**Five-axis gantry CNC router for large moulds**

**Who needs it and why**
- Pattern, mould and composite shops cut resin board, foam, laminates and light aluminium. They now turn large parts over by hand.
- We are a small machine builder. Our first three machines must be at work with customers within nine months of go-ahead.

**What it must do**
- Level travel 2000 x 3000 mm; at least 850 mm vertically.
- Machine a 650 mm high mould from above, with a cutter standing 175 mm out of an 85 mm holder.
- Tilt the tool at least 110° to either side of vertical, and turn it through at least 380° in all.
- Carry 1500 kg, spread evenly, on T-slots to DIN 650, size 14.
- Take customers' HSK-F63 tools up to 5 kg; at least 9 kW and 20,000 rpm.
- Hold 500 N of side load at the cutter's tip.
- Rapid travel of 18 m/min in both level directions.
- Position within 0.05 mm on each linear axis.
- Change at least six tools and measure their length unattended.

**Safety**
- Emergency stop of category 1 (IEC 60204-1), within reach at the front and the rear.
- From full speed and fully loaded, each linear axis brakes within 25 mm.

**Site**
- Floor space 7 x 5.5 m and 5.5 m clear height, all motion included. The control cabinet and chiller stand apart.
- At most 9 t without workpiece.
- 380 V three-phase, 24 kW; dry air at 6 bar.
- Abrasive dust and chips; two-shift work.

**Numbers**
- 30 machines a year.
- Works cost up to 60,000 euros each.

# The design

**What the cut and the load ask for**

I start at the cutter. The holder and cutter put the tip 260 mm below the spindle's nose. With the nose 187 from the tilt axis, the brief's 500 N acts on a 447 mm lever: 224 N m at the tilt axis, and the same about the vertical axis with the tool level. A 5 kg tool held level adds about 15 N m. The other large load is 1500 kg on a table that has to reach 18 m/min and stop quickly.

**What moves: the bridge or the work**

A travelling gantry over a fixed table saves about 2 m of floor. But the columns, beam and saddle come to roughly 3 t, and they need two synchronised drives more than 2 m apart. A moving table weighs about 1.3 t, or 2.8 t loaded, and one drive in the middle pushes it. The brief gives me 7 m of floor, so the bridge stands still and a 2000 x 2600 table runs under it.

At 30 a year and 60,000 euros, cast-iron frames would need large patterns before the first machine ships. I weld them from sawn S235 tube and laser-cut plate. Welding warps them, so they are stress-relieved first; then the rail seats, each with a 4 mm datum shoulder, are milled in line. The cross base's closed tubes are vented by 8 mm holes.

**Driving the table**

A rack under the table with a fixed pinion must be as long as the 3040 mm between buffers, so it would stick out at least 440 beyond the table. I use a 50 x 25 ball screw under the bed's covers. At 20 m/min it turns at 800 rpm. Over a 3280 span, with a core of about 45 mm, it whirls near 1150 rpm if both ends are fixed, but near 790 if one end only floats. So both ends get fixed supports.

The 28.4 N m motor gives 28.4 x 2π x 0.9 / 0.025 = 6.4 kN, and 16 kN at peak. The turning screw and rotor act like another 1.4 t, so 16 kN brakes the loaded table at about 3.8 m/s², in 15 mm. The nut hangs on a blade under the table's spine, with a 5.5 mm spacer ground to the measured gap.

The table frame is two layers of tube on eight size 35 blocks. Its top is four routed aluminium plates, 30 thick, which the finished machine skims true to its own axes. That avoids grinding one 2.6 m plate.

**Bridge and saddle**

The columns stand 2130 apart, but the beam is 4490 long, because the saddle runs past the right column to fetch its tools. The beam is a 500 x 720 box of 10 mm plate with diaphragms. With some 8 kN of saddle and ram at mid-span it sags about 0.01 mm.

The saddle rides on two rails 470 apart. The ram hangs about 0.38 m in front of them: 4.4 kN x 0.38 / 0.47 = 3.6 kN per rail, shared by two blocks.

This axis gets a rack. It has no whirling speed, and the reach to the magazine costs only more rack. A 10:1 reducer on a 64 mm pinion gives 11.5 x 10 x 0.97 / 0.0318 = 3.5 kN. The reducer's plate sits in a pocket milled square to the block seats after welding, so that the pinion bears on its full width.

**A ram that hangs 1.7 m**

When the cutter touches the table, its tip is 1.69 m below the lowest guide block. Taken as 350 x 350 x 8 tube all the way, 500 N bends it 0.018 mm. A 200 tube of the same wall would give 0.10, twice the positioning allowance. The large tube also houses the turning axis's motor.

Ram and head weigh about 450 kg, or 4.4 kN. Two 63 mm air cylinders carry about three quarters of that: at 6.1 bar, 2 x 2803 mm² x 0.61 = 3.4 kN. The 40 x 10 screw and its motor give 6.5 kN, so the drive can hold the ram even without air. The brake then needs 4400 x 0.010 / 2π = 7 N m and has 20.

**The head**

A fork with an arm on each side would be about 400 wide. One arm reaches about 200 from the tool's line on its own side, and on the other, below the housing, there is only half a spindle, 62. It also needs one tilt drive, not two. The arm, housing and spindle mount are milled 6061 aluminium.

Both axes use a hollow 100:1 reducer with a crossed-roller bearing behind a 2:1 belt. The turning axis has 2.39 x 200 x 0.7, or about 330 N m. The tilt axis has 1.91 x 200 x 0.7, or about 265, against the 239 it needs. A round dowel and a diamond pin locate the head on the ram, the arm on its housing and the spindle on its mount, so each can come off and go back in place.

The orange cover over the belt and cable slack is the one casting: A356 in sand, 5 mm walls, 2° of draft. It is a deep rounded shell, and its pattern is small.

The spindle, guides, screws, reducers and motors are bought. So are the HSK-F63 holders, which acetal forks grip by their groove on an eight-place disc at the right column. The tool setter stands beside it on a 140 mm post. Straight on its shelf its tip would be 818 above the floor, but the spindle's nose comes down only to 958, so a tool that stands out less than 140 couldn't be measured.

**Dust, cables and stops**

Bellows cover the rails of both level axes. The ram's rails face the saddle and have only their blocks' wipers against dust. A pump oils the rack, the saddle's ten blocks and the vertical nut; one nipple greases the table's eight blocks and nut.

Leads plug into the right column. Those for the head rise inside it, pass through one carrier above the beam and a second beside the ram, and end in two plugs on the ram's cap. The head's harness starts there and comes off with the head. It hangs free for 2.2 m to take the turning, about 100° a metre.

There are stop buttons on the console and behind the right column, and a stop rope runs across the front, between the guard rails, and back along the left one.

**Building it**

The bed is levelled first, then the table goes on. The columns and beam are squared to the table before their dowel holes are reamed through both plates. Saddle, ram and bench-wired head follow, then magazine, covers and guards. A lid in the ram's flank opens on the turning motor's plugs and belt.

**Check against the brief**

- Level travel: met, 3000 along the table and 2785 across, including the reach to the magazine. Vertical: met, 950.
- 650 mm mould: met; the long cutter's tip rises to 736 above the table.
- Tilt and turn: met, ±135° and 426°.
- 1500 kg: met; with the table that is 3.4 kN on each of eight blocks, about a tenth of a size 35's usual rating. Overhanging table ends make even spreading matter.
- T-slots: missed. They are drawn 23 deep, DIN 650's minimum, so they must be cut deeper by what the skimming takes off.
- Spindle: met, 10 kW and 24,000 rpm, HSK-F63.
- 500 N at the tip: met by both rotary drives, with only a tenth to spare on tilt. The head's stiffness and the heat of the shut-in tilt motor are to be tested.
- Rapid travel: met, 20 m/min.
- 0.05 mm: to be tested. The axes read motor encoders, not scales, so the rack's mesh and its reducer's backlash count; each axis is calibrated by laser, and one that still misses needs a scale.
- Tools: eight places, met; the forks' hold on 5 kg tools is to be tested. Measuring: met; the setter's tip is 958 above the floor, level with the nose's lowest point, so short tools reach it too. At the magazine the nose stands at 1129 and a 260 mm tool's tip at 869, which would strike the setter. So the controller takes every tool over it with the ram up, the nose at 1908 and that tip at 1648, and lowers or lifts it in the 330 mm between setter and magazine.
- Stops: within reach at the front, met. At the rear, missed: the fence that this end still needs will shut in the button behind the right column, and its new place outside isn't worked out yet. Braking is to be tested; 15 mm is calculated for the loaded table, about 6 for the saddle and 5 for the ram. Also to be tested is the category 1 sequence, which the separate cabinet carries out.
- Space: met, 5.96 x 4.6 m swept, about 6.65 m long with a fence 0.5 m beyond the table at both ends, and 4.91 m high with the ram up.
- Mass: about 8 t by estimate; to be weighed.
- Supply: not shown yet; the motors total 19.6 kW, which leaves 4.4 for losses, the 24 V supply and the chiller. Their draw must be added up. Air at 6 bar fits.
- Two-shift life in dust: to be tested, above all the twisting harness. The ram's rails and screw and the beam's rack lie open and need covers, which aren't drawn yet.
- Cost: not costed; quotes and shop hours must be totalled before release. Welded frames, the rack, motor encoders and the single arm serve it.
- Nine months: not shown; there is one casting pattern to wait for, and the bought reducers, screws and guides have lead times of their own. The first three machines need a dated plan.

Some weak spots stay open. A level cutter's axis can't go below 233 above the table, so low side cuts need the part raised; the buyer must be asked if that will do. The table has no holding brake; its motor needs one unless the table stays put with the power off. It also runs past the rear of the bed, where there is no guard rail and it could crush someone. Guarding at that end is missed. So it is at the front: the table comes within about 0.2 m of the stop rope, which is no guard, and its edges pass 27 mm above the side rails, where they can trap a hand. Before release the machine must get its own fence round it, with an interlocked gate and the rear stop button within reach from outside. Still to be worked out are how the fence closes onto the columns and lets the leads through to the right one, how the gate's switch joins the stop circuit, and where the rear button and its lead go. The model doesn't have these changes yet: its rear stop button is still behind the right column, and it lacks the fence, front and rear, and its gate.

design.py (build123d, millimetres) builds the pieces and their assembly, and ends with product, the parts list, where each made piece names the folder of its shop programs. Its other words: bodies: what moves as one, the first standing still; joins: how the copies of a body hold; joints: a tree, each at 0 in the pose drawn; stops: copies that meet at the end of a range; couples: gears, screws, belts and cables; cables: drawn only; order: each copy with the way it comes from, and how far; show: about six seconds of the product at work; slings: cloth or cord fast to two bodies; carries: the load of its use; yearly: how many are made in a year; spec: the ratings, loads, sizes and flows of such a product; drives: what moves each axis; tools: tool points with their payload; tolerances: datums, sizes and fits that matter, by piece. Part 1 of 6:

FILE: design.py
"""Five-axis router with a fixed bridge and a moving table, 2000 x 3000 mm of travel."""

import math

from build123d import *


RIGHT, BACK, UP = Vector(1, 0, 0), Vector(0, 1, 0), Vector(0, 0, 1)
LEFT, FRONT, DOWN = -RIGHT, -BACK, -UP
BOTH = (1, -1)
STANDING = (Align.CENTER, Align.CENTER, Align.MIN)
HANGING = (Align.CENTER, Align.CENTER, Align.MAX)
PITCH = {3: 0.5, 4: 0.7, 5: 0.8, 6: 1, 8: 1.25, 10: 1.5, 12: 1.75, 16: 2, 20: 2.5, 24: 3}  # ISO 261, coarse
CORE = {3: 2.5, 4: 3.3, 5: 4.2, 6: 5, 8: 6.8, 10: 8.5, 12: 10.2, 16: 14, 20: 17.5, 24: 21}
CLEAR = {3: 3.4, 4: 4.5, 5: 5.5, 6: 6.6, 8: 9, 10: 11, 12: 13.5, 16: 17.5, 20: 22}  # ISO 273, medium


def grid(xs, ys):
    return [(x, y) for x in xs for y in ys]


def four(x, y, centre=(0, 0)):
    return grid((centre[0] - x, centre[0] + x), (centre[1] - y, centre[1] + y))


def row(count, pitch):
    return [(k - (count - 1) / 2) * pitch for k in range(count)]


def polar(r, angle):
    return r * math.cos(math.radians(angle)), r * math.sin(math.radians(angle))


def ring(d, count, start=None):
    return [polar(d / 2, (180 / count if start is None else start) + 360 * k / count) for k in range(count)]


def tan(angle):
    return math.tan(math.radians(angle))


X_RANGE, Y_RANGE, Z_RANGE = (-1185, 1640), (-670, 2370), (-600, 390)  # from buffer to buffer; the working travel ends 20 short of each
CHANGE_X, TRIP = 1590, 3  # where tools are changed; a limit switch's axis stands TRIP short of each buffer, and it acts at its rim, 6 earlier
C_SWING, A_SWING, TILT = 213, 135, 57
RAM_X, TOOL_Y, PIVOT_Z = 85, -350, 1725

# ---- Size 35 profile rail and flanged block (ISO 12090-1)
RAIL_W, RAIL_H, RAIL_PITCH, RAIL_SINK, GUIDE_H = 34, 29, 80, 12, 48
BLOCK_L, BLOCK_W, BLOCK_FLANGE, BLOCK_HOLES = 112, 100, 18, four(31, 41)
RAIL_SCREWS, SEAT_COUNT = {"X": 45, "Y": 56, "Z": 24}, {"X": 5, "Y": 7, "Z": 4, "rack": 5}
PLAY, TIGHT, BEARING_FIT = 0.05, 0.04, 0.01
# Bed, table, columns, beam, saddle and ram are welded and stress-relieved; then their seats, shoulders, joint faces and holes are cut, each weldment's in line.
# Seats and shoes are welded on in lengths of one milling program each
SEAT_W, SEAT_T, SEAT_GAP, PAD_T, SHOULDER_H, SPACER_T = 60, 19.5, 2, 24.5, 4, 5.5
WELD_GAP = 0.15
VENT_D = 8  # vents the closed tubes of these weldments, for their last seam and for the oven

# ---- X drive: helical rack and pinion, module 2, and size 115 planetary reducer
RACK_SCREWS, RACK_PITCH, RACK_W, RACK_H, RACK_HOLE, RACK_SINK = 25, 125, 22, 24, 14, 7
RACK_L, RACK_SEAT_W, RACK_SEAT_OFFSET = RACK_SCREWS * RACK_PITCH, 50, 27
PINION_D, MESH, PINION_SEAT, PINION_END = 63.66, 32, 25, 73
GEAR_FLANGE, GEAR_PILOT, GEAR_SHAFT, GEAR_L, SUN_D, GEAR_HOLES = 115, 110, 32, 150, 12, ring(130, 4)
OILER_AT, OILER_D = (62, 22), 19.8
DRIVE_PLATE, DRIVE_PLATE_T, DRIVE_SLOT_X, DRIVE_SLOT_Y = (320, 180), 19.5, 130, 60

# ---- Servo frames (IEC 60072): square, length, pilot, bolt circle, screw, flange, shaft, shaft length
SERVO = {
    "X": dict(square=130, length=200, pilot=110, circle=145, screw=8, flange=12, shaft=22, reach=55),
    "Y": dict(square=180, length=250, pilot=114.3, circle=200, screw=12, flange=18, shaft=35, reach=65),
    "Z": dict(square=130, length=280, pilot=110, circle=145, screw=8, flange=12, shaft=22, reach=55),
    "C": dict(square=80, length=170, pilot=70, circle=90, screw=6, flange=10, shaft=19, reach=35),
    "A": dict(square=60, length=145, pilot=50, circle=70, screw=5, flange=6, shaft=14, reach=30),
}
SLIP, SET_SCREW = 0.02, (5, 6)  # a hub slides onto the keyed shaft of its motor or wave generator, and a set screw holds it
SET_SCREW_Z = {"Y": 70, "X": 25 - GEAR_L, "Z": 68, "C": 9.5, "A": 9.5, "wave": 9.5}

# ---- Ball screw supports by their journal, BK30 and BK40: width, centre height, height under the screw heads, body, screw
SUPPORT = {30: dict(width=128, height=51, seat=65, body=76, screw=10), 40: dict(width=160, height=60, seat=75, body=100, screw=12)}

# ---- Lubrication
DISTRIBUTOR, DISTRIBUTOR_SCREWS, OUTLETS, OIL_PORT_Z = (70, 60, 30), grid((0,), row(2, 44)), row(6, 8), 38

# ---- Bed: tubes are (width, height, wall)
BED_L, BED_Z, BED_TUBE, RAIL_X = 5000, 295, (200, 300, 10), 460
BED_TOP, BED_HALF, BED_INSIDE = BED_Z + BED_TUBE[1], RAIL_X + BED_TUBE[0] / 2, 2 * RAIL_X - BED_TUBE[0]
BED_CROSS, CROSS_PITCH, END_CROSS = (200, 120, 8), 688, 2330
BED_CROSS_TOP, BED_CROSS_Y = BED_Z + BED_CROSS[1], [TOOL_Y + y for y in row(6, CROSS_PITCH) + row(2, 2 * END_CROSS)]
LEG_TUBE, LEG_L, LEG_Y, CAP_T = (300, 250, 10), 1100, (-2180, 1850), 10
END_W, END_H, END_T, END_PORT_Z = 1156, 388, 20, 135
NOSE_D, NOSE_Z, NOSE_T, NOSE_BROW, NOSE_CORNER, NOSE_SCREW_Z = 150, 320, 2, 55, 115, (470, 640)
NOSE_TOP = BED_Z + END_H + NOSE_T
DECK_W, DECK_T, DECK_SLOT, DECK_SCREW_X, DECK_EDGE, DECK_RIB_X, DECK_RIB_T = 804, 2, 50, 388, 60, 150, 6
SIDE_DECK_L = BED_CROSS_Y[5] - TOOL_Y
END_DECK_L = BED_L / 2 - SIDE_DECK_L
LEDGE, LEDGE_Y, LEDGE_Z = (25, 25, 2), (-2700, -80), 420
STRAP, STRAP_Z = (60, 25, 190), 400
WAY_W, WAY_H, WAY_FOLD, OPENING, WAY_X = 128, 84, 30, 0.95, (RAIL_X, -RAIL_X, 0)  # a way cover folds up to 236, in a room of 280
BUFFER, TABLE_BUFFER = (40, 32, 8), (80, 63, 12)  # diameter, height, stud
Y_STOP_X, Y_STOP_Z, STRIKER, END_PORT_X = 340, 640, (100, 100, 90), 125
SWITCH_ANGLE, SWITCH_ANGLE_L, SWITCH_H, SWITCH_NOSE, SWITCH_TAIL, SWITCH_GAP = (40, 80, 6), 30, TABLE_BUFFER[1] + TRIP, 15, 35, 3
SWITCH_OFF, GROMMET_D, WINDOW = SWITCH_NOSE + SWITCH_GAP, 25, (140, 110)

# ---- Cross base and feet
BRIDGE_Y, BASE_Z, BASE_TUBE, SLEEPER, SLEEPER_X, SLEEPER_L = 340, 65, (150, 150, 8), (300, 150, 10), 1530, 980
BASE_TOP, SLEEPER_IN = BASE_Z + BASE_TUBE[1], SLEEPER_X - SLEEPER[0] / 2
TIE_Y, YOKE_Y, YOKE_L, BRACE_ANGLE = 165, 1095, 1000, 40
BRACE_L = (SLEEPER_IN - YOKE_L / 2) / math.cos(math.radians(BRACE_ANGLE))
RISER, RISER_L = (200, BED_Z - BASE_TOP, 6), 2300
TRUNK, TRUNK_X, TRUNK_Y = (140, 70, 3), 660, (-1160, 640)
SOLE, SOLE_Z, FOOT_OUT, GUSSET_H, GUSSET_X, GUSSET_T = (150, 100, 25), 45, 55, 125, 62, 10
BRACE_FOOT, SLEEPER_FOOT = -385, 30

# ---- Table
TABLE_W, TABLE_L, TABLE_Y = 2000, 2600, -1200
SHOE, SHOE_L, SHOE_BLOCKS = (200, 39.5), 1400, row(2, 450)  # two shoes in line on each rail
SHOE_Y = row(2, (SHOE_L + SEAT_GAP) / 2)
Y_BLOCKS = [y + v for y in SHOE_Y for v in SHOE_BLOCKS]
SHOE_Z = BED_TOP + SEAT_T + GUIDE_H
LOWER, LOWER_W, LOWER_Z, RUNNER_X = (100, 100, 6), 1860, SHOE_Z + SHOE[1], (RAIL_X - 110, RAIL_X + 110)
UPPER, UPPER_Z = (100, 80, 8), LOWER_Z + LOWER[1]
TOP_COUNT, TOP_T, TOP_Z, TOP_SINK, TOP_SINK_D = 4, 30, UPPER_Z + UPPER[1], 10, 15
TOP_L = TABLE_L / TOP_COUNT
TOP_SCREW_X, TOP_SCREW_EDGE = row(4, 540), 25
TOP_SCREWS = grid(TOP_SCREW_X, row(2, TOP_L - 2 * TOP_SCREW_EDGE))
SLOTS, SLOT_W, SLOT_L, SLOT_EYE = grid(row(10, 180), row(2, 270)), 14, 160, 32
SLOT_DEPTH, UNDERCUT = 23, (24, 9)  # T-slot DIN 650, size 14
SCORES, SCORE = [(x + u, y) for x, y in SLOTS for u in row(2, 90)], (4, 2)  # the fine groove on either side of a slot: width, depth
SPINE, SPINE_L, COVER_TAB = (100, 100, 10), 2455, (100, 6)
SPINE_Y = TABLE_Y - TABLE_L / 2 + LOWER[0]
TABLE_LUG, TABLE_LUG_Y = (50, 60, 40), -1250

# ---- Y drive: a ball screw under the bed's decks, stretched between two fixed supports
Y_SCREW_D, Y_LEAD, Y_SPAN, Y_JOURNAL, Y_STUB_D, Y_COUPLING = 50, 25, 3280, 40, 30, (80, 90)  # 800 rpm at 20 m/min; it may run to 950
Y_SUPPORT_L, Y_SUPPORT_HOLES, Y_SCREW_PAD = 61, four(65, 16.5), (180, 80)
Y_SCREW_Z = BED_CROSS_TOP + SEAT_T + SUPPORT[Y_JOURNAL]["height"]
Y_MOTOR_PLATE, Y_MOTOR_PLATE_Y = (220, 170, 95), BED_CROSS_Y[5] + BED_CROSS[0] / 2  # width, and reach below and above the screw
Y_NUT_D, Y_NUT_L, Y_NUT_FLANGE, Y_NUT_HOLES = 75, 130, (110, 85, 16), [polar(46.5, a + b) for a in row(4, 30) for b in (0, 180)]  # DIN 69051, 50 x 25
Y_NUT_BLOCK, Y_NUT_BLADE, Y_NUT_PAD, Y_NUT_SCREWS = (130, 110, 69.5), (220, 30), (240, 200), four(90, 75)
Y_NUT_FLANGE_Z = SHOE_Z - SPACER_T - PAD_T

# ---- Guard rails
GUARD_D, GUARD_WALL, GUARD_X, GUARD_Y, GUARD_Z, GUARD_R = 40, 3, 1000, (-3460, 150), (470, 755), 100
POST_Y, ELBOW_Z, ELBOW_R, COPE = (-2615, -400), 330, 60, 12
GUARD_FLANGE, GUARD_SCREWS = (130, 100, 10), grid(row(2, 90), (30,))
ROPE_TAB, ROPE_Z, ROPE_EYE, ROPE_EYE_D, ROPE_SCREWS = (75, 80, 5), 615, (62, 0), 9, grid((28,), row(2, 50))

# ---- Columns: the room inside is (x0, x1, y0, y1, z) at the foot and at the neck
BEAM_L, BEAM_H, BEAM_D, BEAM_Z, SKIN = 4490, 720, 500, 2578, 10
COLUMN_X, NECK_W, LEAN = 1065, 430, 4.5
COLUMN_Z0, COLUMN_Z1 = BASE_TOP + 2 * PAD_T, BEAM_Z - 2 * PAD_T
SPREAD = (COLUMN_Z1 - COLUMN_Z0) * tan(LEAN)
NECK = (COLUMN_X + SKIN, COLUMN_X + NECK_W - SKIN, SKIN - BEAM_D / 2, BEAM_D / 2 - SKIN, COLUMN_Z1)
HEEL = (NECK[0], NECK[1] + SPREAD, NECK[2] - SPREAD, NECK[3] + SPREAD, COLUMN_Z0)
RIB_Z, RIB_T, SHAFT_X, SHAFT_D = (800, 1230, 1660, 2090), 8, COLUMN_X + NECK_W / 2, 160
FOOT_PLATE_X, FOOT_PLATE_D, FOOT_BOLTS = (1030, 1700), 1000, grid((1110, 1280, 1450, 1620), row(2, 936))
HEAD_PLATE_X, HEAD_BOLTS = (700, 1890), grid((770, 960, 1620, 1810), row(2, 420))
FOOT_DOWELS, HEAD_DOWELS, DOWEL_D, DOWEL_L = ((1195, -468), (1535, 468)), ((865, -210), (1715, 210)), 16, 40
KNEE_REACH, KNEE_DROP, KNEE_D, KNEE_T = 320, 440, 300, 6
INLET, INLET_T, INLET_AT, INLET_SCREWS = (380, 340), 6, (1350, 260), four(175, 155)
SOCKETS, SOCKET_CUT, SOCKET_SCREWS = grid(row(3, 100), (60,)), (36, 112), four(16, 65)  # Han 24 B panel cut-out and holes
INLET_BOARD, EARTH_AT, SIDE_PORT, PORT_D = (0, -80), (-100, 290), (0, 110), 70
EARTH_LUG_T, EARTH_WASHER = 2, (15, 8.4, 0.8)  # DIN 6798 A washer
STATION_AT, STATION_SCREWS = (-SHAFT_X, 1150), grid((0,), row(2, 88))  # the stop button behind the right column

# ---- Beam
BEAM_FRONT, BEAM_TOP = BRIDGE_Y - BEAM_D / 2, BEAM_Z + BEAM_H
DIAPHRAGMS, DIAPHRAGM_HOLE, X_RAIL_Z, X_RAIL_X = row(7, 520), 260, (2680, 3150), 240
BELLOWS_Z, BELLOWS_WRAP, FOLD, CLOTH = (2568, 3338), 130, 36, 2
END_COVER_T, END_COVER_SCREWS = 3, grid(row(2, 430), row(3, 320))
X_PINION, X_RACK_X = (-100, 232), 140
X_GEAR_Z = BEAM_TOP + SEAT_T + PINION_END
STOP, STOP_H, STOP_SCREWS, X_STOP_Y, SHELF_PAD = (60, 90, 60), 42, grid(row(2, 36), (15, 70)), 330, (60, 50, 35)
RECEIVER, RECEIVER_X, RECEIVER_OFF, RECEIVER_FEET, RECEIVER_PAD = (300, 800), 750, 170, row(2, 500), (400, 60, 20)
RECEIVER_HOLES, RECEIVER_PORTS = row(2, 350), (0, 250)

# ---- Saddle; x is measured from the ram's middle
SADDLE_W, SADDLE_T, SADDLE_Z, SADDLE_SINK = 600, 29.5, (2568, 3445), 11
SADDLE_BACK = BEAM_FRONT - SEAT_T - GUIDE_H
SADDLE_FRONT = SADDLE_BACK - SADDLE_T
SADDLE_RAW, SADDLE_CHANNEL = (-5, 35), 362  # the plate as rolled, which takes the welds, and the width milled out of its front
SHELF_FRONT, PERCH_BACK = (SADDLE_BACK - z for z in SADDLE_RAW)
X_STOPS = {side: RAM_X + end + side * (SADDLE_W / 2 + BUFFER[1]) for side, end in zip(BOTH, X_RANGE[::-1])}
X_BLOCKS, Z_RAIL_X = grid(row(2, 476), X_RAIL_Z), 125
Z_BLOCKS, STOOL_H = grid(row(2, 2 * Z_RAIL_X), (2660, 2975, 3290)), 75
SADDLE_FIELDS = ((SADDLE_Z[0], X_RAIL_Z[0] + BLOCK_W / 2), (2860, 3335))  # milled out of its back; the first ends in the X blocks' datum shoulder
X_BLOCK_HOLES = [(x + u, z + v) for x, z in X_BLOCKS for u, v in BLOCK_HOLES]
Z_BLOCK_HOLES = [(x + v, z + u) for x, z in Z_BLOCKS for u, v in BLOCK_HOLES]
SHELF_SEAT, SHELF_SEAT_R, SHELF_SEAT_DEPTH = (330, 196), 12, 3  # the drive plate's seat, milled after welding
SHELF_T, SHELF_BACK, SHELF_RIB_X, SHELF_TOP = 20, 380, 285, X_GEAR_Z - DRIVE_PLATE_T + SHELF_SEAT_DEPTH
OIL_BLOCK_AT, OIL_NOTCH = (170, 230), (110, 140, 20)
WING_X, WING_T, WING_THREAD, WING_SCREWS = (265, 350, 485), 3, 14, grid((283,), (2620, 2820, 3020, 3220, 3420))
FRAME_T, FRAME_SCREW_Y, FRAME_SCREW_Z = 3, 12, (2780, 3040, 3300)
CYLINDER_X, CYLINDER_Y, CYLINDER_Z, CYLINDER_L, CYLINDER_HOLES = 285, -200, 3250, 1160, four(28.25, 28.25)  # ISO 15552, bore 63
PERCH_T, PERCH_X, PERCH_FRONT, PERCH_RIB_X, PISTON_Z = 25, 195, CYLINDER_Y - 55, 225, 3920
LUG_ANGLE, LUG_L, LUG_Z, LUG_SCREWS = (130, 90, 12), 70, 2190, (35, 70)

# ---- Ram
RAM, RAM_TOP, RAM_CAP_T = (350, 350, 8), 4240, 19.5
RAM_BACK = SADDLE_FRONT - STOOL_H - GUIDE_H - SEAT_T
RAM_FRONT = RAM_BACK - RAM[1]
COVER_FRONT, COVER_T, COVER_D, COVER_SCREW_Y, COVER_SCREW_Z = -550, 3, 200, -375, (2180, 2820, 3460, 4100)
HATCH, HATCH_Z, HATCH_SCREWS = (260, 270), 2490, four(120, 125)
SERVICE_WINDOW, SERVICE_LID, SERVICE_LID_AT, SERVICE_LID_SCREWS = (130, 200), (170, 240), (-255, 2320), four(75, 110)
Z_RAIL_Z, Z_STOP_Y, RAM_PORT_Z, SWITCH_PORT_Y, SWITCH_PORT_Z = 3100, -210, 2600, -322, 30
JOURNAL, SUPPORT_X = 30, 51  # BK30 and BF30 supports
SUPPORT_H, SUPPORT_SEAT = SUPPORT[JOURNAL]["height"], SUPPORT[JOURNAL]["seat"]
SCREW_Y, SCREW_D, SCREW_LEAD, SCREW_Z, FIXED_L, FLOATING_L = RAM_BACK + SEAT_T + SUPPORT_H, 40, 10, (2800, 4060), 45, 32
FIXED_HOLES, FLOATING_HOLES = four(SUPPORT_X, 11.5), grid(row(2, 2 * SUPPORT_X), (0,))
LOCKNUT_L, STUB_D, STUB_L, COUPLING_L = 20, 25, 45, 80
NUT_D, NUT_FLANGE, NUT_HOLES = 63, 14, [polar(39, a) for a in row(4, 30) + [180 + a for a in row(4, 30)]]  # DIN 69051, 40 x 10
NUT_BLOCK, NUT_Z, NUT_BLOCK_SCREWS = (136, 119.5, 69.5), 3240, four(56, 18)
NUT_TOP = NUT_Z + NUT_BLOCK[2]

# ---- Cable carriers and the duct between them
CARRIER_W, CARRIER_H, CARRIER_WALL, LINK = 100, 55, 4, 50
ANCHOR_L, ANCHOR_T, ANCHOR_SCREW, TAB_T = 50, 4, 62, 6
ANCHOR_HOLES = grid((0,), row(2, 2 * ANCHOR_SCREW))
CHEEK_T, CHEEK_PLAY, STUD_D, STUD_CATCH, STUD_BACK = 3, 0.3, 12, 0.8, 14  # the end link's studs snap into a clip's cheeks
DUCT_X, DUCT_W, DUCT_Y, DUCT_Z, DUCT_T = 430, 140, (-130, 630), (3535, 3661), 3
DUCT_POST, DUCT_POST_Y = (100, 60, 4), 150
DUCT_OPENING, DUCT_LID, DUCT_LID_SCREWS = (84, 680), (100, 740, 2), four(30, 357)
X_CARRIER_Y, X_CARRIER_R, X_CARRIER_BEND, X_CARRIER_ENDS = 510, 150, -890, (150, 420)
X_CARRIER_Z = BEAM_TOP + ANCHOR_T + CARRIER_H / 2 + X_CARRIER_R
Z_CARRIER_R, Z_CARRIER_BEND, Z_CARRIER_ENDS = 210, 2900, (3970, 3515)
Z_CARRIER_Y = COVER_FRONT + TAB_T + ANCHOR_T + CARRIER_H / 2 + Z_CARRIER_R
X_TAB_Z, Z_TAB_Y = 2 * X_CARRIER_Z - BEAM_TOP, 2 * Z_CARRIER_Y - COVER_FRONT - TAB_T
TRAY, TRAY_X = (120, 30, ANCHOR_T), (-1490, 90)
JIB_Z = (3910, 3975, 4080)
ROOF_PORT_X, DUCT_PORT_Y, CAP_PORT_X, CAP_PORT_Y = 330, 330, 60, -300
CAP_SOCKETS, PLUG_H, GLAND_Z, GLAND_END = [(CAP_PORT_X, CAP_PORT_Y + y) for y in row(2, 70)], 82, 56, 78
PLUG_SCREWS, PLUG_SEAT = grid((0,), row(2, 84)), 42

# ---- Head, measured from the point where the C and A axes cross
WAVE_D, WAVE_PILOT, WAVE_OUT, WAVE_BORE, WAVE_SHAFT = 170, 146, 140, 46, 60  # size 40 hollow strain wave unit
WAVE_SEAT, WAVE_FLANGE, WAVE_HOLES, WAVE_OUT_HOLES = 30, 24, ring(158, 8), ring(122, 8)
SHAFT_END = {**{axis: motor["shaft"] for axis, motor in SERVO.items()}, "wave": 56}  # the keyed ends that hubs slide onto
WAVE_LAND, CABLE_TUBE, TUBE_FLANGE = 8, (44, 40, 82), (80, 3)  # the tube that keeps the leads off the fast input shaft
PULLEY_Z, PULLEY_W, BELT_W, BELT_T, BELT_PITCH, TEETH = 60, 19, 15, 2, 5, (24, 48)  # HTD 5M
C_FACE, A_FACE, SPIGOT = 316, 76, 2
RAM_FOOT = PIVOT_Z + C_FACE + WAVE_SEAT
RAM_Z0, RAM_Z1, COVER_Z = RAM_FOOT + PAD_T, RAM_TOP - RAM_CAP_T, RAM_FOOT - PAD_T
RAM_MID, ADAPTER_SCREWS = (RAM_Z0 + RAM_Z1) / 2, grid(row(2, 292), (-105, 25, 155))
ADAPTER_DOWELS, ARM_DOWELS, HEAD_PIN, SPINDLE_DOWELS, SPINDLE_PIN = grid(row(2, 292), (-40,)), grid(row(2, 176), (255,)), (10, 32), grid(row(2, 128), (0,)), (8, 24)
DIAMOND_LAND, DIAMOND_RELIEF, DIAMOND_FIT, DIAMOND_LONGER = 2, 1, 0.02, 3  # the second pin on the adapter, under the arm and under the spindle only clocks it
C_MOTOR_Y, MOTOR_PLATE_T, PILLAR_D, PILLAR_BORE, PILLAR_L, PILLARS = 121, 6, 20, 8.5, 60, four(55, 30)
ARM_W, ARM_Z, ARM_IN, ARM_T, ARM_R = 200, (-100, 300), 81, 45, (75, 25)
ARM_OUT, ARM_SCREWS, ARM_SINK = ARM_IN + ARM_T, grid(row(2, 176), (232, 278)), 20
A_MOTOR, ARM_WINDOW, A_PLATE_SCREWS = (42, 256), (150, 66), ((8, 212), (62, 212), (84, 256))
SHELL_D, SHELL_WALL, SHELL_R, SHELL_DRAFT, SHELL_CHIN, SHELL_BOSSES = 74, 5, 16, 2, (-35, 28), grid(row(2, 176), (75, 180))
BOSS_R, BOSS_H = 9, 22  # the shell's bosses end in a dome just above their threads
PLAQUE, PLAQUE_Z = (112, 78), 80
HOUSING_R, HOUSING_WALL, HOUSING_BORE, HOUSING_Z, HOUSING_ROOF, LID_T = 100, 23, 70, 222, 300, 2
LID_SCREWS = [*grid(row(2, 174), (-40,)), polar(87, 45), polar(87, 135)]
SPINDLE, SPINDLE_ENDS, SPINDLE_NOSE, SPINDLE_SCREWS, SPINDLE_FOOT = (150, 124), (-160, 205), -187, four(64, 68), 25
MOUNT, MOUNT_SINK, SPINDLE_SOCKET = (156, 170), 8.5, 12
MOUNT_T = A_FACE + SPIGOT - SPINDLE[1] / 2
HOLDER_L, CUTTER_D, CUTTER_GRIP, CUTTER_OUT = 85, 25, 50, 175  # HSK-F63, ER40
GROOVE_D, GROOVE_W, GROOVE_Z, GROOVE_FLANK = 55, 3.75, -18, 30  # gripper groove, DIN 69893-6
NOZZLE_AT = (62, 0)

# ---- Magazine, tool setter and services on the right column
POCKET_R, POCKETS = 240, 8
MAGAZINE_X, MAGAZINE_Z = RAM_X + CHANGE_X + POCKET_R, 742
BRACKET_X, BRACKET_UP, BRACKET_T, BRACKET_SCREWS = (1290, 1990), (270, 476), 20, grid((1460, 1570), (300, 380, 450))
PLATFORM_W, PLATFORM_RIB_X, RIB_DROP = 150, 66, 170
MAST_D, MAST_L, MAST_BORE, MAST_SCREWS, GEARHEAD_L = 100, 335, 46, ring(80, 4, 0), 115
BEARING, HUB_NECK, HUB_LIFT, HUB_FLANGE, HUB_BOSS, HUB_SCREWS = (25, 52, 15), 32, 3, (90, 12), (40, 85), ring(70, 4)  # bearing 6205-2RS
AXLE_END, AXLE_DROP, KEY, KEY_DEPTH, PIN_Z = 20, 65, (6, 28), 3.5, 65  # DIN 6885 key
DISC_D, DISC_BORE, DISC_T, FORK_T, FORK_CLAMP_T, FORK_SCREWS = 400, HUB_BOSS[0] + 2 * PLAY, 12, 8, 3, grid((-58,), row(2, 40))
FORK_W, FORK_ENDS, FORK_LAND, FORK_MOUTH, FORK_LEAD = 68, (-72, 10, 22), 3.5, GROOVE_D - 1.4, 2.5
FORK_BEVEL = (FORK_T - FORK_LAND) / 2
HOOD_X, HOOD_T, HOOD_Z, HOOP_R, HOOP_D, HOOP_WALL, HOOP_GAP, STAY, STAY_AT = 115, 3, 1252, 300, 32, 2, 28, (30, 30, 3), (136, -202)
HOOD_ARM, HOOD_ARM_ENDS, HOOD_ARM_TURN, HOOD_SCREWS = (30, 20), (-200, 265), -56, row(3, 180)
STAY_FOOT = (HOOD_X + STAY_AT[0], STAY_AT[1])
MAST_Z = MAGAZINE_Z + HOOD_T
DISC_Z = MAST_Z + MAST_L + HUB_LIFT + HUB_FLANGE[1]
APRON, APRON_R, APRON_ANGLE = (220, 90), 245, 235
SETTER_X, SETTER_W, SETTER_SCREWS, SETTER_SHELF_T = 1345, 80, grid(row(2, 56), (0,)), 10
SETTER_POST = (70, 44, 140)  # brings the setter's tip level with the lowest place of the spindle's nose
VALVE_AT, VALVE_SCREWS = (1400, 365), grid((0,), row(2, 160))
PUMP_AT, PUMP_SCREWS, FILTER_AT, FILTER_SCREWS = (130, 330), grid(row(2, 150), (0,)), (-120, 250), grid(row(2, 70), (0,))
SERVICE_PORT = (0, 420)

# ---- Console, measured from the floor under its middle
CONSOLE_AT, CONSOLE_TURN = (-1665, -2850), 4
PLINTH, PLINTH_Z, PLINTH_T, PLINTH_SLOPE, PANEL_T, PLINTH_FEET = (480, 560), 28, 10, 12, 3, four(205, 235)
PLINTH_TOP = PLINTH_Z + PLINTH_T
PLINTH_ANCHORS, ANCHOR_ACCESS = four(190, 150), 32  # for four M12 floor anchors
ANKLE, WAIST, COLLAR = (-130, 130, -65, 170, PLINTH_TOP), (-87, 87, 20, 150, 385), (-122, 122, -140, -20, 925)
HIP = (*WAIST[:4], WAIST[4] + PANEL_T)
DESK, DESK_T, DESK_AT, DESK_TILT, EAR_X = (600, 570, 130), 3, (-220, 1045), 56, 70
CNC_PANEL, CNC_Y, KEY_PANEL, KEY_AT, PANEL_RIM = (500, 280), 395, (440, 200), (40, 135), 18
MAGNET = (43, 6)
STOP_BUTTON_AT, HANDLE_Y, HANDLE_L, PENDANT_Y, CONDUIT_D, CONDUIT_Z = (-235, 90), 330, 340, 70, 32, 40
CONDUIT_PORT = CONDUIT_D + 8

# ---- Sensor board
BOARD, BOARD_HOLES, SPACER_L = (100, 60, 1.6), four(45, 25), 10


# ================ Places and shared forms ================


def at(x=0, y=0, z=0, up=UP, right=None):
    """A place whose z points along up; if that is level, its y points upward."""
    return Plane((x, y, z), right or (RIGHT if abs(up.Z) > 0.99 else UP.cross(up)), up).location


def on(place, points, z=0, turned=False):
    """Places at points of another place, at height z; turned over if they are entered from below."""
    return [place * at(x, y, z, DOWN if turned else UP) for x, y in points]


def span(x0, x1, y0, y1):
    return [(x0, y0), (x1, y0), (x1, y1), (x0, y1)]


def centred(w, h, centre=(0, 0)):
    return span(centre[0] - w / 2, centre[0] + w / 2, centre[1] - h / 2, centre[1] + h / 2)


def outline(points, mode=Mode.ADD):
    area = sum(a[0] * b[1] - a[1] * b[0] for a, b in zip(points, [*points[1:], points[0]]))
    Polygon(*(points if area > 0 else points[::-1]), align=None, mode=mode)


def disc(d, z0, z1, points=((0, 0),), mode=Mode.ADD):
    with Locations(*[(x, y, z0) for x, y in points]):
        Cylinder(d / 2, z1 - z0, align=STANDING, mode=mode)


def bore(d, z0, z1, points=((0, 0),)):
    disc(d, z0, z1, points, Mode.SUBTRACT)


def block(w, h, z0, z1, points=((0, 0),), mode=Mode.ADD):
    with Locations(*[(x, y, z0) for x, y in points]):
        Box(w, h, z1 - z0, align=STANDING, mode=mode)


def drill(d, depth, places):
    with Locations(*places):
        Cylinder(d / 2, depth, align=HANGING, mode=Mode.SUBTRACT)


def tap(d, depth, places):
    """Blind threads, with the core hole three pitches deeper."""
    drill(d, depth, places)
    drill(CORE[d], depth + 3 * PITCH[d], places)


def keyed(d, z0, z1, mode=Mode.ADD):
    """A shaft end with its parallel key, or the bore and keyway that take it."""
    disc(d, z0, z1, mode=mode)
    block(5, min(round(d / 3.5), 10), z0, z1, [(d / 2, 0)], mode)


def plate(points, t, holes=(), windows=()):
    """A flat piece on z = 0. holes: (diameter, points); windows: (width, height, centre)."""
    with BuildPart() as piece:
        with BuildSketch():
            outline(points)
            for d, centres in holes:
                with Locations(*centres):
                    Circle(d / 2, mode=Mode.SUBTRACT)
            for w, h, centre in windows:
                with Locations(centre):
                    RectangleRounded(w, h, min(t, SKIN), mode=Mode.SUBTRACT)
        extrude(amount=t)
    return piece.part


def gusset(w, h, t=GUSSET_T, toe=15):
    return plate([(0, 0), (w, 0), (w, toe), (toe, h), (0, h)], t)


def tube_cap(section):
    with BuildPart() as piece:
        with BuildSketch():
            RectangleRounded(section[0], section[1], 2 * section[2])
        extrude(amount=CAP_T)
    return piece.part


def box_tube(section, length, mitres=(0, 0), holes=()):
    """A hollow section (EN 10219) along x, lying on z = 0. holes: (diameter, places), through one wall."""
    w, h, wall = section
    with BuildPart() as piece:
        with BuildSketch(Plane.YZ):
            with Locations((0, h / 2)):
                RectangleRounded(w, h, 2 * wall)
                RectangleRounded(w - 2 * wall, h - 2 * wall, wall, mode=Mode.SUBTRACT)
        extrude(amount=length / 2 + w, both=True)
        for end, mitre in zip((-1, 1), mitres):
            split(bisect_by=Plane((end * length / 2, 0, 0), z_dir=(-end, end * tan(mitre), 0)))
        for d, places in holes:
            drill(d, wall + 1, places)
    return piece.part


def angle_bar(section, length, holes):
    """An angle along x with its heel on that axis and its legs along y and z."""
    w, h, wall = section
    with BuildPart() as piece:
        with BuildSketch(Plane.YZ):
            outline([(0, 0), (w, 0), (w, wall), (wall, wall), (wall, h), (0, h)])
        extrude(amount=length / 2, both=True)
        for d, places in holes:
            drill(d, wall, places)
    return piece.part


def bent_section(corners, t):
    """The section of a bent sheet in the xz plane, from its outer corners; the inner radius is 1.5 t."""
    points = [Vector(*p) for p in corners]
    normals = [UP.cross(b - a).normalized() for a, b in zip(points, points[1:])]
    inner = [p + (m + n) * (t / (1 + m.dot(n))) for p, m, n in zip(points, [normals[0], *normals], [*normals, normals[-1]])]
    with BuildSketch(Plane.XZ) as section:
        outline([(p.X, p.Y) for p in points + inner[::-1]])
        for bends, r in ((points[1:-1], 2.5 * t), (inner[1:-1], 1.5 * t)):
            fillet([v for v in section.vertices() if any((Vector(v) - p).length < 0.01 for p in bends)], r)
    return section.sketch


def wall_of(low, high, facing, t, lap):
    """Place and outline of the wall that faces that way round a tapered room; lap is how far it passes the corners."""
    along = UP.cross(facing)
    corners = [[Vector(x, y) for x in room[:2] for y in room[2:4]] for room in (low, high)]
    out0, out1 = (max(c.dot(facing) for c in level) for level in corners)
    lean = math.atan2(out0 - out1, high[4] - low[4])
    length, trim = (high[4] - low[4]) / math.cos(lean), t * math.tan(lean)

    def edge(pick, s):
        a, b = (pick(c.dot(along) for c in level) for level in corners)
        return a + (b - a) * s / length + pick(lap * k for k in BOTH) * math.copysign(1, lap), s

    s0, s1 = max(-trim, 0), length - max(trim, 0)
    place = Plane(facing * out0 + UP * low[4], along, facing * math.cos(lean) + UP * math.sin(lean)).location
    return place, [edge(min, s0), edge(max, s0), edge(max, s1), edge(min, s1)]


def flipped(t):
    """Turns a flat piece over about its y axis, so that it serves as its own mirror image."""
    return Pos(0, 0, t) * Rot(0, 180, 0)


def pleated(section, web, length, stroke):
    """A bellows along z with webs enough to open by stroke; section(inset) gives the cloth's outline at a crest or in a valley."""
    folds = 2 * math.ceil((length + stroke) / (2 * OPENING * web))
    fold = math.sqrt(web**2 - (length / folds) ** 2)
    with BuildPart() as piece:
        loft([Face(Wire.make_polygon([(x, y, length * k / folds) for x, y in section(fold * (k % 2))])) for k in range(folds + 1)], ruled=True)
    return piece.part


COLUMN_WALL = {name: wall_of(HEEL, NECK, way, SKIN, lap) for name, way, lap in (("front", FRONT, SKIN), ("back", BACK, SKIN), ("inner", LEFT, -WELD_GAP), ("outer", RIGHT, -WELD_GAP))}
PEDESTAL_WALL = {
    (level, name): wall_of(low, high, way, PANEL_T, lap)
    for level, low, high, edge in (("lower", ANKLE, WAIST, PANEL_T), ("upper", HIP, COLLAR, 14))
    for name, way, lap in (("front", FRONT, -WELD_GAP), ("back", BACK, -WELD_GAP), ("right", RIGHT, edge), ("left", LEFT, edge))
}


def bracket_face(z):
    """The y of the magazine bracket's leaning face at height z, measured from the tool's line."""
    return BRIDGE_Y + HEEL[2] + (z - COLUMN_Z0) * tan(LEAN) - (SKIN + BRACKET_T) / math.cos(math.radians(LEAN)) - TOOL_Y


# ================ Bed and cross base ================

BED_FRONT, END_PORTS = -BED_L / 2, grid((END_PORT_X,), (END_PORT_Z, Y_STOP_Z - BED_Z))
END_DECK_SCREWS, SIDE_DECK_SCREWS = four(DECK_SCREW_X, END_DECK_L / 2 - DECK_EDGE), grid((DECK_SCREW_X,), row(3, SIDE_DECK_L / 2 - DECK_EDGE))
END_DECK_Y, SIDE_DECK_Y = row(2, BED_L - END_DECK_L), row(2, SIDE_DECK_L)
DECK_SCREW_Y = [y + v for ys, screws in ((END_DECK_Y, END_DECK_SCREWS), (SIDE_DECK_Y, SIDE_DECK_SCREWS)) for y in ys for u, v in screws if u > 0]
NOSE_SECTION = [(END_T, NOSE_Z), (NOSE_D, NOSE_Z), (NOSE_D, NOSE_TOP - NOSE_BROW), (NOSE_D - NOSE_BROW, NOSE_TOP), (0, NOSE_TOP)]


def bed_side(side):
    deck = [at(y, side * (RAIL_X - DECK_SCREW_X), BED_TUBE[1]) for y in DECK_SCREW_Y]
    guard = [at(y - TOOL_Y + u, -side * BED_TUBE[0] / 2, ELBOW_Z - BED_Z + v, FRONT * side) for y in POST_Y for u, v in GUARD_SCREWS]
    return box_tube(BED_TUBE, BED_L, holes=[(6, deck), (10, guard)])


def make_right_bed_side():
    return bed_side(1)


def make_left_bed_side():
    return bed_side(-1)


def make_bed_cross():
    return box_tube(BED_CROSS, BED_INSIDE, holes=[(VENT_D, [at(0, -BED_CROSS[0] / 2, BED_CROSS[1] / 2, FRONT)])])


def make_bed_end():
    with BuildPart() as piece:
        block(END_W, END_H, 0, END_T, [(0, END_H / 2)])
        bore(TABLE_BUFFER[2], 0, END_T, [(Y_STOP_X, Y_STOP_Z - BED_Z)])
        bore(GROMMET_D, 0, END_T, END_PORTS)  # the limit switch's lead
        tap(5, 12, [at(k * END_W / 2, z - BED_Z, END_T / 2, RIGHT * k) for k in BOTH for z in NOSE_SCREW_Z])
    return piece.part


def make_leg():
    return box_tube(LEG_TUBE, LEG_L, holes=[(VENT_D, [at(up=DOWN)])])


def make_leg_cap():
    return tube_cap(LEG_TUBE)


def make_sleeper():
    return box_tube(SLEEPER, SLEEPER_L, holes=[(VENT_D, [at(up=DOWN)])])


def make_sleeper_cap():
    return tube_cap(SLEEPER)


def make_base_tie():
    return box_tube(BASE_TUBE, 2 * SLEEPER_IN, holes=[(VENT_D, [at(up=DOWN)])])


def make_base_yoke():
    """Its vent also serves the two braces, through the mitres."""
    return box_tube(BASE_TUBE, YOKE_L, (BRACE_ANGLE / 2, -BRACE_ANGLE / 2), [(VENT_D, [at(up=DOWN)])])


def make_base_brace():
    return box_tube(BASE_TUBE, BRACE_L, (BRACE_ANGLE / 2, BRACE_ANGLE))


def make_riser():
    return box_tube(RISER, RISER_L)


def make_base_pad():
    return plate(span(*FOOT_PLATE_X, *row(2, FOOT_PLATE_D)), PAD_T, [(20, FOOT_BOLTS), (DOWEL_D, FOOT_DOWELS)])


def make_trunking():
    return box_tube(TRUNK, TRUNK_Y[1] - TRUNK_Y[0])


def make_trunking_cap():
    with BuildPart() as piece:
        add(tube_cap(TRUNK))
        bore(CONDUIT_PORT, 0, CAP_T)
    return piece.part


def make_bed_ledge():
    return box_tube(LEDGE, LEDGE_Y[1] - LEDGE_Y[0])


def make_bed_strap():
    return plate(centred(STRAP[2], STRAP[0]), STRAP[1])


def make_foot_sole():
    return plate(centred(*SOLE[:2], (0, -SOLE[1] / 2)), SOLE[2], [(24, [(0, -FOOT_OUT)])])


def make_foot_gusset():
    return gusset(SOLE[1], GUSSET_H)


def rail_holes(axis):
    return grid(row(RAIL_SCREWS[axis], RAIL_PITCH), (0,))


def shouldered(length, across, t, shoulder, holes, under=False):
    """A seat along x whose datum shoulder spans the given ys, on its top or under it."""
    with BuildPart() as piece:
        block(length, across[1] - across[0], 0, t, [(0, sum(across) / 2)])
        block(length, shoulder[1] - shoulder[0], *((-SHOULDER_H, 0) if under else (t, t + SHOULDER_H)), [(0, sum(shoulder) / 2)])
        bore(holes[0], 0, t, holes[1])
    return piece.part


def rail_seat(axis):
    """The rail is clamped against the shoulder while its screws are tightened."""
    count = RAIL_SCREWS[axis] // SEAT_COUNT[axis]
    return shouldered(count * RAIL_PITCH - SEAT_GAP, row(2, SEAT_W), SEAT_T, (-SEAT_W / 2, -RAIL_W / 2), (8, grid(row(count, RAIL_PITCH), (0,))))


def make_y_rail_seat():
    return rail_seat("Y")


def make_y_screw_pad():
    return plate(centred(*Y_SCREW_PAD), SEAT_T, [(12, Y_SUPPORT_HOLES)])


def make_y_motor_plate():
    """About the screw's axis; its lower part is welded to a cross member."""
    motor, (w, below, above) = SERVO["Y"], Y_MOTOR_PLATE
    with BuildPart() as piece:
        add(plate(span(*row(2, w), -below, above), SEAT_T, [(motor["pilot"] + PLAY, [(0, 0)]), (motor["screw"], ring(motor["circle"], 4))]))
        chamfer(piece.faces().sort_by(Axis.Z)[-1].inner_wires().sort_by(SortBy.LENGTH)[-1].edges(), 0.5)
    return piece.part


def make_drive_plate():
    """Carries a reducer by its pilot; the slots set the pinion's mesh."""
    with BuildPart() as piece:
        with BuildSketch():
            RectangleRounded(*DRIVE_PLATE, 10)
            Circle((GEAR_PILOT + PLAY) / 2, mode=Mode.SUBTRACT)
            with Locations(*GEAR_HOLES):
                Circle(CLEAR[8] / 2, mode=Mode.SUBTRACT)
            with Locations(*four(DRIVE_SLOT_X, DRIVE_SLOT_Y)):
                SlotCenterToCenter(6, CLEAR[12], rotation=90, mode=Mode.SUBTRACT)
        extrude(amount=DRIVE_PLATE_T)
        bore(8, 0, DRIVE_PLATE_T, [OILER_AT])
    return piece.part


def make_end_deck():
    return plate(centred(DECK_W, END_DECK_L), DECK_T, [(CLEAR[6], END_DECK_SCREWS)])


def make_side_deck():
    """The nut's blade runs between two of them, under the middle way covers."""
    return plate(span(DECK_SLOT / 2, DECK_W / 2, *row(2, SIDE_DECK_L)), DECK_T, [(CLEAR[6], SIDE_DECK_SCREWS)])


def make_deck_rib():
    return plate(span(DECK_RIB_X, BED_INSIDE / 2, 0, BED_TOP - BED_CROSS_TOP), DECK_RIB_T)


def make_nose_cover():
    """Floor, face, brow and top of the cover at each end of the bed; x points away from the bed."""
    half, low = END_W / 2, NOSE_Z + 3 * NOSE_T
    with BuildPart() as piece:
        extrude(bent_section(NOSE_SECTION, NOSE_T), half, both=True)
        with BuildSketch(Plane.YZ):
            for k in BOTH:
                outline([(k * (half - NOSE_CORNER), NOSE_Z), (k * half, NOSE_Z), (k * half, low + NOSE_CORNER), (k * (half - NOSE_CORNER), low)])
        extrude(amount=NOSE_D, mode=Mode.SUBTRACT)
    return piece.part


def make_nose_cheek():
    low = NOSE_Z + 3 * NOSE_T + NOSE_CORNER
    return plate([(0, low), (NOSE_D, low), *NOSE_SECTION[2:]], NOSE_T, [(CLEAR[5], grid((END_T / 2,), NOSE_SCREW_Z))])


def make_nose_corner():
    return plate(centred(NOSE_D - END_T, round(NOSE_CORNER * math.sqrt(2)) - 1), NOSE_T)


# ================ Table ================


def top_threads(ys):
    return [(8, on(at(), grid(TOP_SCREW_X, ys), UPPER[1]))]


def make_table_shoe():
    holes = [(y + u, v) for y in SHOE_BLOCKS for u, v in BLOCK_HOLES]
    return shouldered((SHOE_L - SEAT_GAP) / 2, row(2, SHOE[0]), SHOE[1], (BLOCK_W / 2, SHOE[0] / 2), (CLEAR[10], holes), under=True)


def make_table_runner():
    return box_tube(LOWER, TABLE_L - LOWER[0])


def make_table_sill():
    return box_tube(LOWER, TABLE_L - LOWER[0] / 2, (45, 0))


def make_table_apron():
    return box_tube(LOWER, LOWER_W - LOWER[0], (45, -45))


def make_table_spine():
    return box_tube(SPINE, SPINE_L)


def make_grease_pad():
    return plate(centred(*SPINE[:2]), CAP_T, [(5, DISTRIBUTOR_SCREWS)])


def make_cover_tab():
    return plate(centred(WAY_W, COVER_TAB[0]), COVER_TAB[1])


def make_y_nut_pad():
    return plate(centred(*Y_NUT_PAD), SHOE[1], [(CLEAR[12], Y_NUT_SCREWS)])


def make_y_nut_spacer():
    """Ground to the gap that is measured with the table at each end of its travel."""
    return plate(centred(*Y_NUT_PAD), SPACER_T, [(CLEAR[12], Y_NUT_SCREWS)])


def make_y_nut_flange():
    return plate(centred(*Y_NUT_PAD), PAD_T, [(12, Y_NUT_SCREWS)])


def make_y_nut_blade():
    foot, top, height = Y_NUT_BLOCK[2] / 2 - 5, Y_NUT_BLADE[0] / 2, Y_NUT_FLANGE_Z - Y_SCREW_Z - Y_NUT_BLOCK[1] / 2
    return plate([(-foot, 0), (foot, 0), (top, height - 10), (top, height), (-top, height), (-top, height - 10)], Y_NUT_BLADE[1])


def make_y_nut_block():
    w, d, h = Y_NUT_BLOCK
    with BuildPart() as piece:
        block(w, d, 0, h)
        bore(Y_NUT_D + PLAY, 0, h)
        chamfer(piece.edges().filter_by(GeomType.CIRCLE).sort_by(Axis.Z)[-1], 0.5)
        tap(10, 24, on(at(), Y_NUT_HOLES, h))
    return piece.part


def make_table_side():
    return box_tube(UPPER, TABLE_L - UPPER[0], (45, -45))


def make_table_end():
    return box_tube(UPPER, TABLE_W - UPPER[0], (45, -45), top_threads((TOP_SCREW_EDGE - UPPER[0] / 2,)))


def make_table_joist():
    return box_tube(UPPER, TABLE_W - 2 * UPPER[0], holes=top_threads(row(2, 2 * TOP_SCREW_EDGE)))


def make_table_lug():
    return plate(centred(*TABLE_LUG[:2]), TABLE_LUG[2])


def make_striker():
    return plate(centred(*STRIKER[:2]), STRIKER[2])


def make_rack_seat():
    back, front = (y - RACK_SEAT_OFFSET for y in row(2, RACK_SEAT_W))
    count = RACK_SCREWS // SEAT_COUNT["rack"]
    return shouldered(count * RACK_PITCH - SEAT_GAP, (back, front), SEAT_T, (back, -RACK_W), (6, grid(row(count, RACK_PITCH), (-RACK_HOLE,))))


def make_table_top():
    """A quarter of the top, which the finished machine skims true to its axes. A T-bolt's head drops through the eye at either end of a slot, onto the slot's floor."""
    with BuildPart() as piece:
        block(TABLE_W, TOP_L, 0, TOP_T)
        with BuildSketch(Plane.XY.offset(TOP_T - SLOT_DEPTH)):
            with Locations(*SLOTS):
                Rectangle(SLOT_W, SLOT_L)
                with GridLocations(0, SLOT_L, 1, 2):
                    Circle(SLOT_EYE / 2)
        extrude(amount=SLOT_DEPTH, mode=Mode.SUBTRACT)
        block(UNDERCUT[0], SLOT_L, TOP_T - SLOT_DEPTH, TOP_T - SLOT_DEPTH + UNDERCUT[1], SLOTS, Mode.SUBTRACT)
        with BuildSketch(Plane.XY.offset(TOP_T)):
            with Locations(*SCORES):
                SlotCenterToCenter(SLOT_L, SCORE[0], rotation=90)
        extrude(amount=-SCORE[1], mode=Mode.SUBTRACT)
        bore(CLEAR[8], 0, TOP_T, TOP_SCREWS)
        bore(TOP_SINK_D, TOP_T - TOP_SINK, TOP_T, TOP_SCREWS)
    return piece.part


# ================ Guard rails ================

GUARD_L, GUARD_H, GUARD_BAR_L = GUARD_Y[1] - GUARD_Y[0], GUARD_Z[1] - GUARD_Z[0], GUARD_Y[1] - POST_Y[0]
ELBOW_L, ELBOW_H = GUARD_X - BED_HALF - GUARD_FLANGE[2], GUARD_Z[0] - ELBOW_Z


def bent_tube(corners, r):
    with BuildPart() as piece:
        with BuildLine() as path:
            FilletPolyline(*corners, radius=r)
        with BuildSketch(Plane(corners[0], z_dir=RIGHT)):
            Circle(GUARD_D / 2)
            Circle(GUARD_D / 2 - GUARD_WALL, mode=Mode.SUBTRACT)
        sweep(path=path.line)
    return piece.part


def make_guard_rail():
    return bent_tube([(GUARD_L - GUARD_BAR_L, 0), (0, 0), (0, GUARD_H), (GUARD_L, GUARD_H)], GUARD_R)


def make_guard_bar():
    """Carries the lower run on from the front post."""
    return sleeve(GUARD_D, GUARD_D - 2 * GUARD_WALL, GUARD_BAR_L)


def make_guard_elbow():
    with BuildPart() as piece:
        add(bent_tube([(0, 0), (ELBOW_L, 0), (ELBOW_L, ELBOW_H - COPE)], ELBOW_R))
        bore(GUARD_D, -GUARD_D, GUARD_D, [(ELBOW_L, ELBOW_H)])
    return piece.part


def make_guard_strut():
    with BuildPart() as piece:
        with BuildSketch(Plane.YZ):
            Circle(GUARD_D / 2)
            Circle(GUARD_D / 2 - GUARD_WALL, mode=Mode.SUBTRACT)
        extrude(amount=GUARD_H / 2 - COPE, both=True)
        bore(GUARD_D, -GUARD_D, GUARD_D, grid(row(2, GUARD_H), (0,)))
    return piece.part


def make_guard_flange():
    return plate(centred(*GUARD_FLANGE[:2]), GUARD_FLANGE[2], [(CLEAR[10], GUARD_SCREWS), (14, [(0, 0)])])

def make_rope_tab():
    return plate(centred(*ROPE_TAB[:2], (ROPE_TAB[0] / 2, 0)), ROPE_TAB[2], [(5, ROPE_SCREWS), (ROPE_EYE_D, [ROPE_EYE])])


# ================ Columns and beam ================

KNEE_SLOPE = math.hypot(KNEE_REACH, KNEE_DROP)


def make_column_foot():
    return plate(span(*FOOT_PLATE_X, *row(2, FOOT_PLATE_D)), PAD_T, [(CLEAR[20], FOOT_BOLTS), (DOWEL_D, FOOT_DOWELS)], [(440, 680, (sum(HEEL[:2]) // 2, 0))])


def head_plate(bolt_d):
    return plate(span(*HEAD_PLATE_X, *row(2, BEAM_D)), PAD_T, [(bolt_d, HEAD_BOLTS), (DOWEL_D, HEAD_DOWELS), (SHAFT_D, [(SHAFT_X, 0)])])


def make_column_head():
    return head_plate(CLEAR[20])


def make_beam_pad():
    return head_plate(20)


def shifted(points, by):
    return [(x + by[0], y + by[1]) for x, y in points]


def make_column_face():
    return plate(COLUMN_WALL["front"][1], SKIN)


def make_column_front():
    return plate(COLUMN_WALL["front"][1], SKIN, [(10, BRACKET_SCREWS)])


def make_column_back():
    centre = (-INLET_AT[0], INLET_AT[1])
    holes = [(6, shifted(INLET_SCREWS, centre)), (8, shifted([EARTH_AT], centre)), (5, shifted(STATION_SCREWS, STATION_AT)), (14, [STATION_AT])]
    return plate(COLUMN_WALL["back"][1], SKIN, holes, [(INLET[0] - 60, INLET[1] - 60, centre)])


def make_column_inner_side():
    return plate(COLUMN_WALL["inner"][1], SKIN, [(PORT_D, [SIDE_PORT])])


def make_column_outer_side():
    return plate(COLUMN_WALL["outer"][1], SKIN)


def make_column_service_side():
    return plate(COLUMN_WALL["outer"][1], SKIN, [(6, shifted(PUMP_SCREWS, PUMP_AT) + shifted(FILTER_SCREWS, FILTER_AT)), (PORT_D, [SERVICE_PORT])])


def column_rib(level):
    grow = math.floor((COLUMN_Z1 - RIB_Z[level] - RIB_T) * tan(LEAN) * 10) / 10
    return plate(span(NECK[0], NECK[1] + grow, NECK[2] - grow, NECK[3] + grow), RIB_T, [(SHAFT_D + 80, [(SHAFT_X, 0)])])


def make_first_rib():
    return column_rib(0)


def make_second_rib():
    return column_rib(1)


def make_third_rib():
    return column_rib(2)


def make_fourth_rib():
    return column_rib(3)


def make_inner_knee():
    return plate([(0, 0), (-KNEE_REACH, 0), (0, -KNEE_DROP)], SKIN)


def make_outer_knee():
    heel = KNEE_DROP * tan(LEAN)
    return plate([(0, 0), (heel, -KNEE_DROP), (heel + KNEE_REACH, 0)], SKIN)


def make_knee_strip():
    return plate(centred(round(KNEE_SLOPE) - 16, KNEE_D - 2 * SKIN, (2, 0)), KNEE_T)


def beam_flange(holes, windows=()):
    # The beam's plates are cut in halves and butt welded over the middle diaphragm
    return plate(span(0, BEAM_L / 2, *row(2, BEAM_D)), SKIN, holes, windows)


def stop_threads(side):
    return 8, [(side * X_STOPS[side] + v, side * (X_STOP_Y - BRIDGE_Y) + u) for u, v in STOP_SCREWS]


def make_beam_floor():
    return beam_flange([(SHAFT_D, [(SHAFT_X, 0)])])


def make_right_beam_roof():
    anchor = shifted(ANCHOR_HOLES, (X_CARRIER_ENDS[0] - ANCHOR_L / 2, X_CARRIER_Y - BRIDGE_Y))
    return beam_flange([stop_threads(1), (6, anchor)], [(*WINDOW, (ROOF_PORT_X, X_CARRIER_Y - BRIDGE_Y))])


def make_left_beam_roof():
    return beam_flange([stop_threads(-1)])


def make_beam_web():
    return plate(centred(BEAM_L / 2, BEAM_H - 2 * SKIN), SKIN)


def make_diaphragm():
    return plate(centred(BEAM_D - 2 * SKIN, BEAM_H - 2 * SKIN), RIB_T, [(DIAPHRAGM_HOLE, [(0, 0)])])
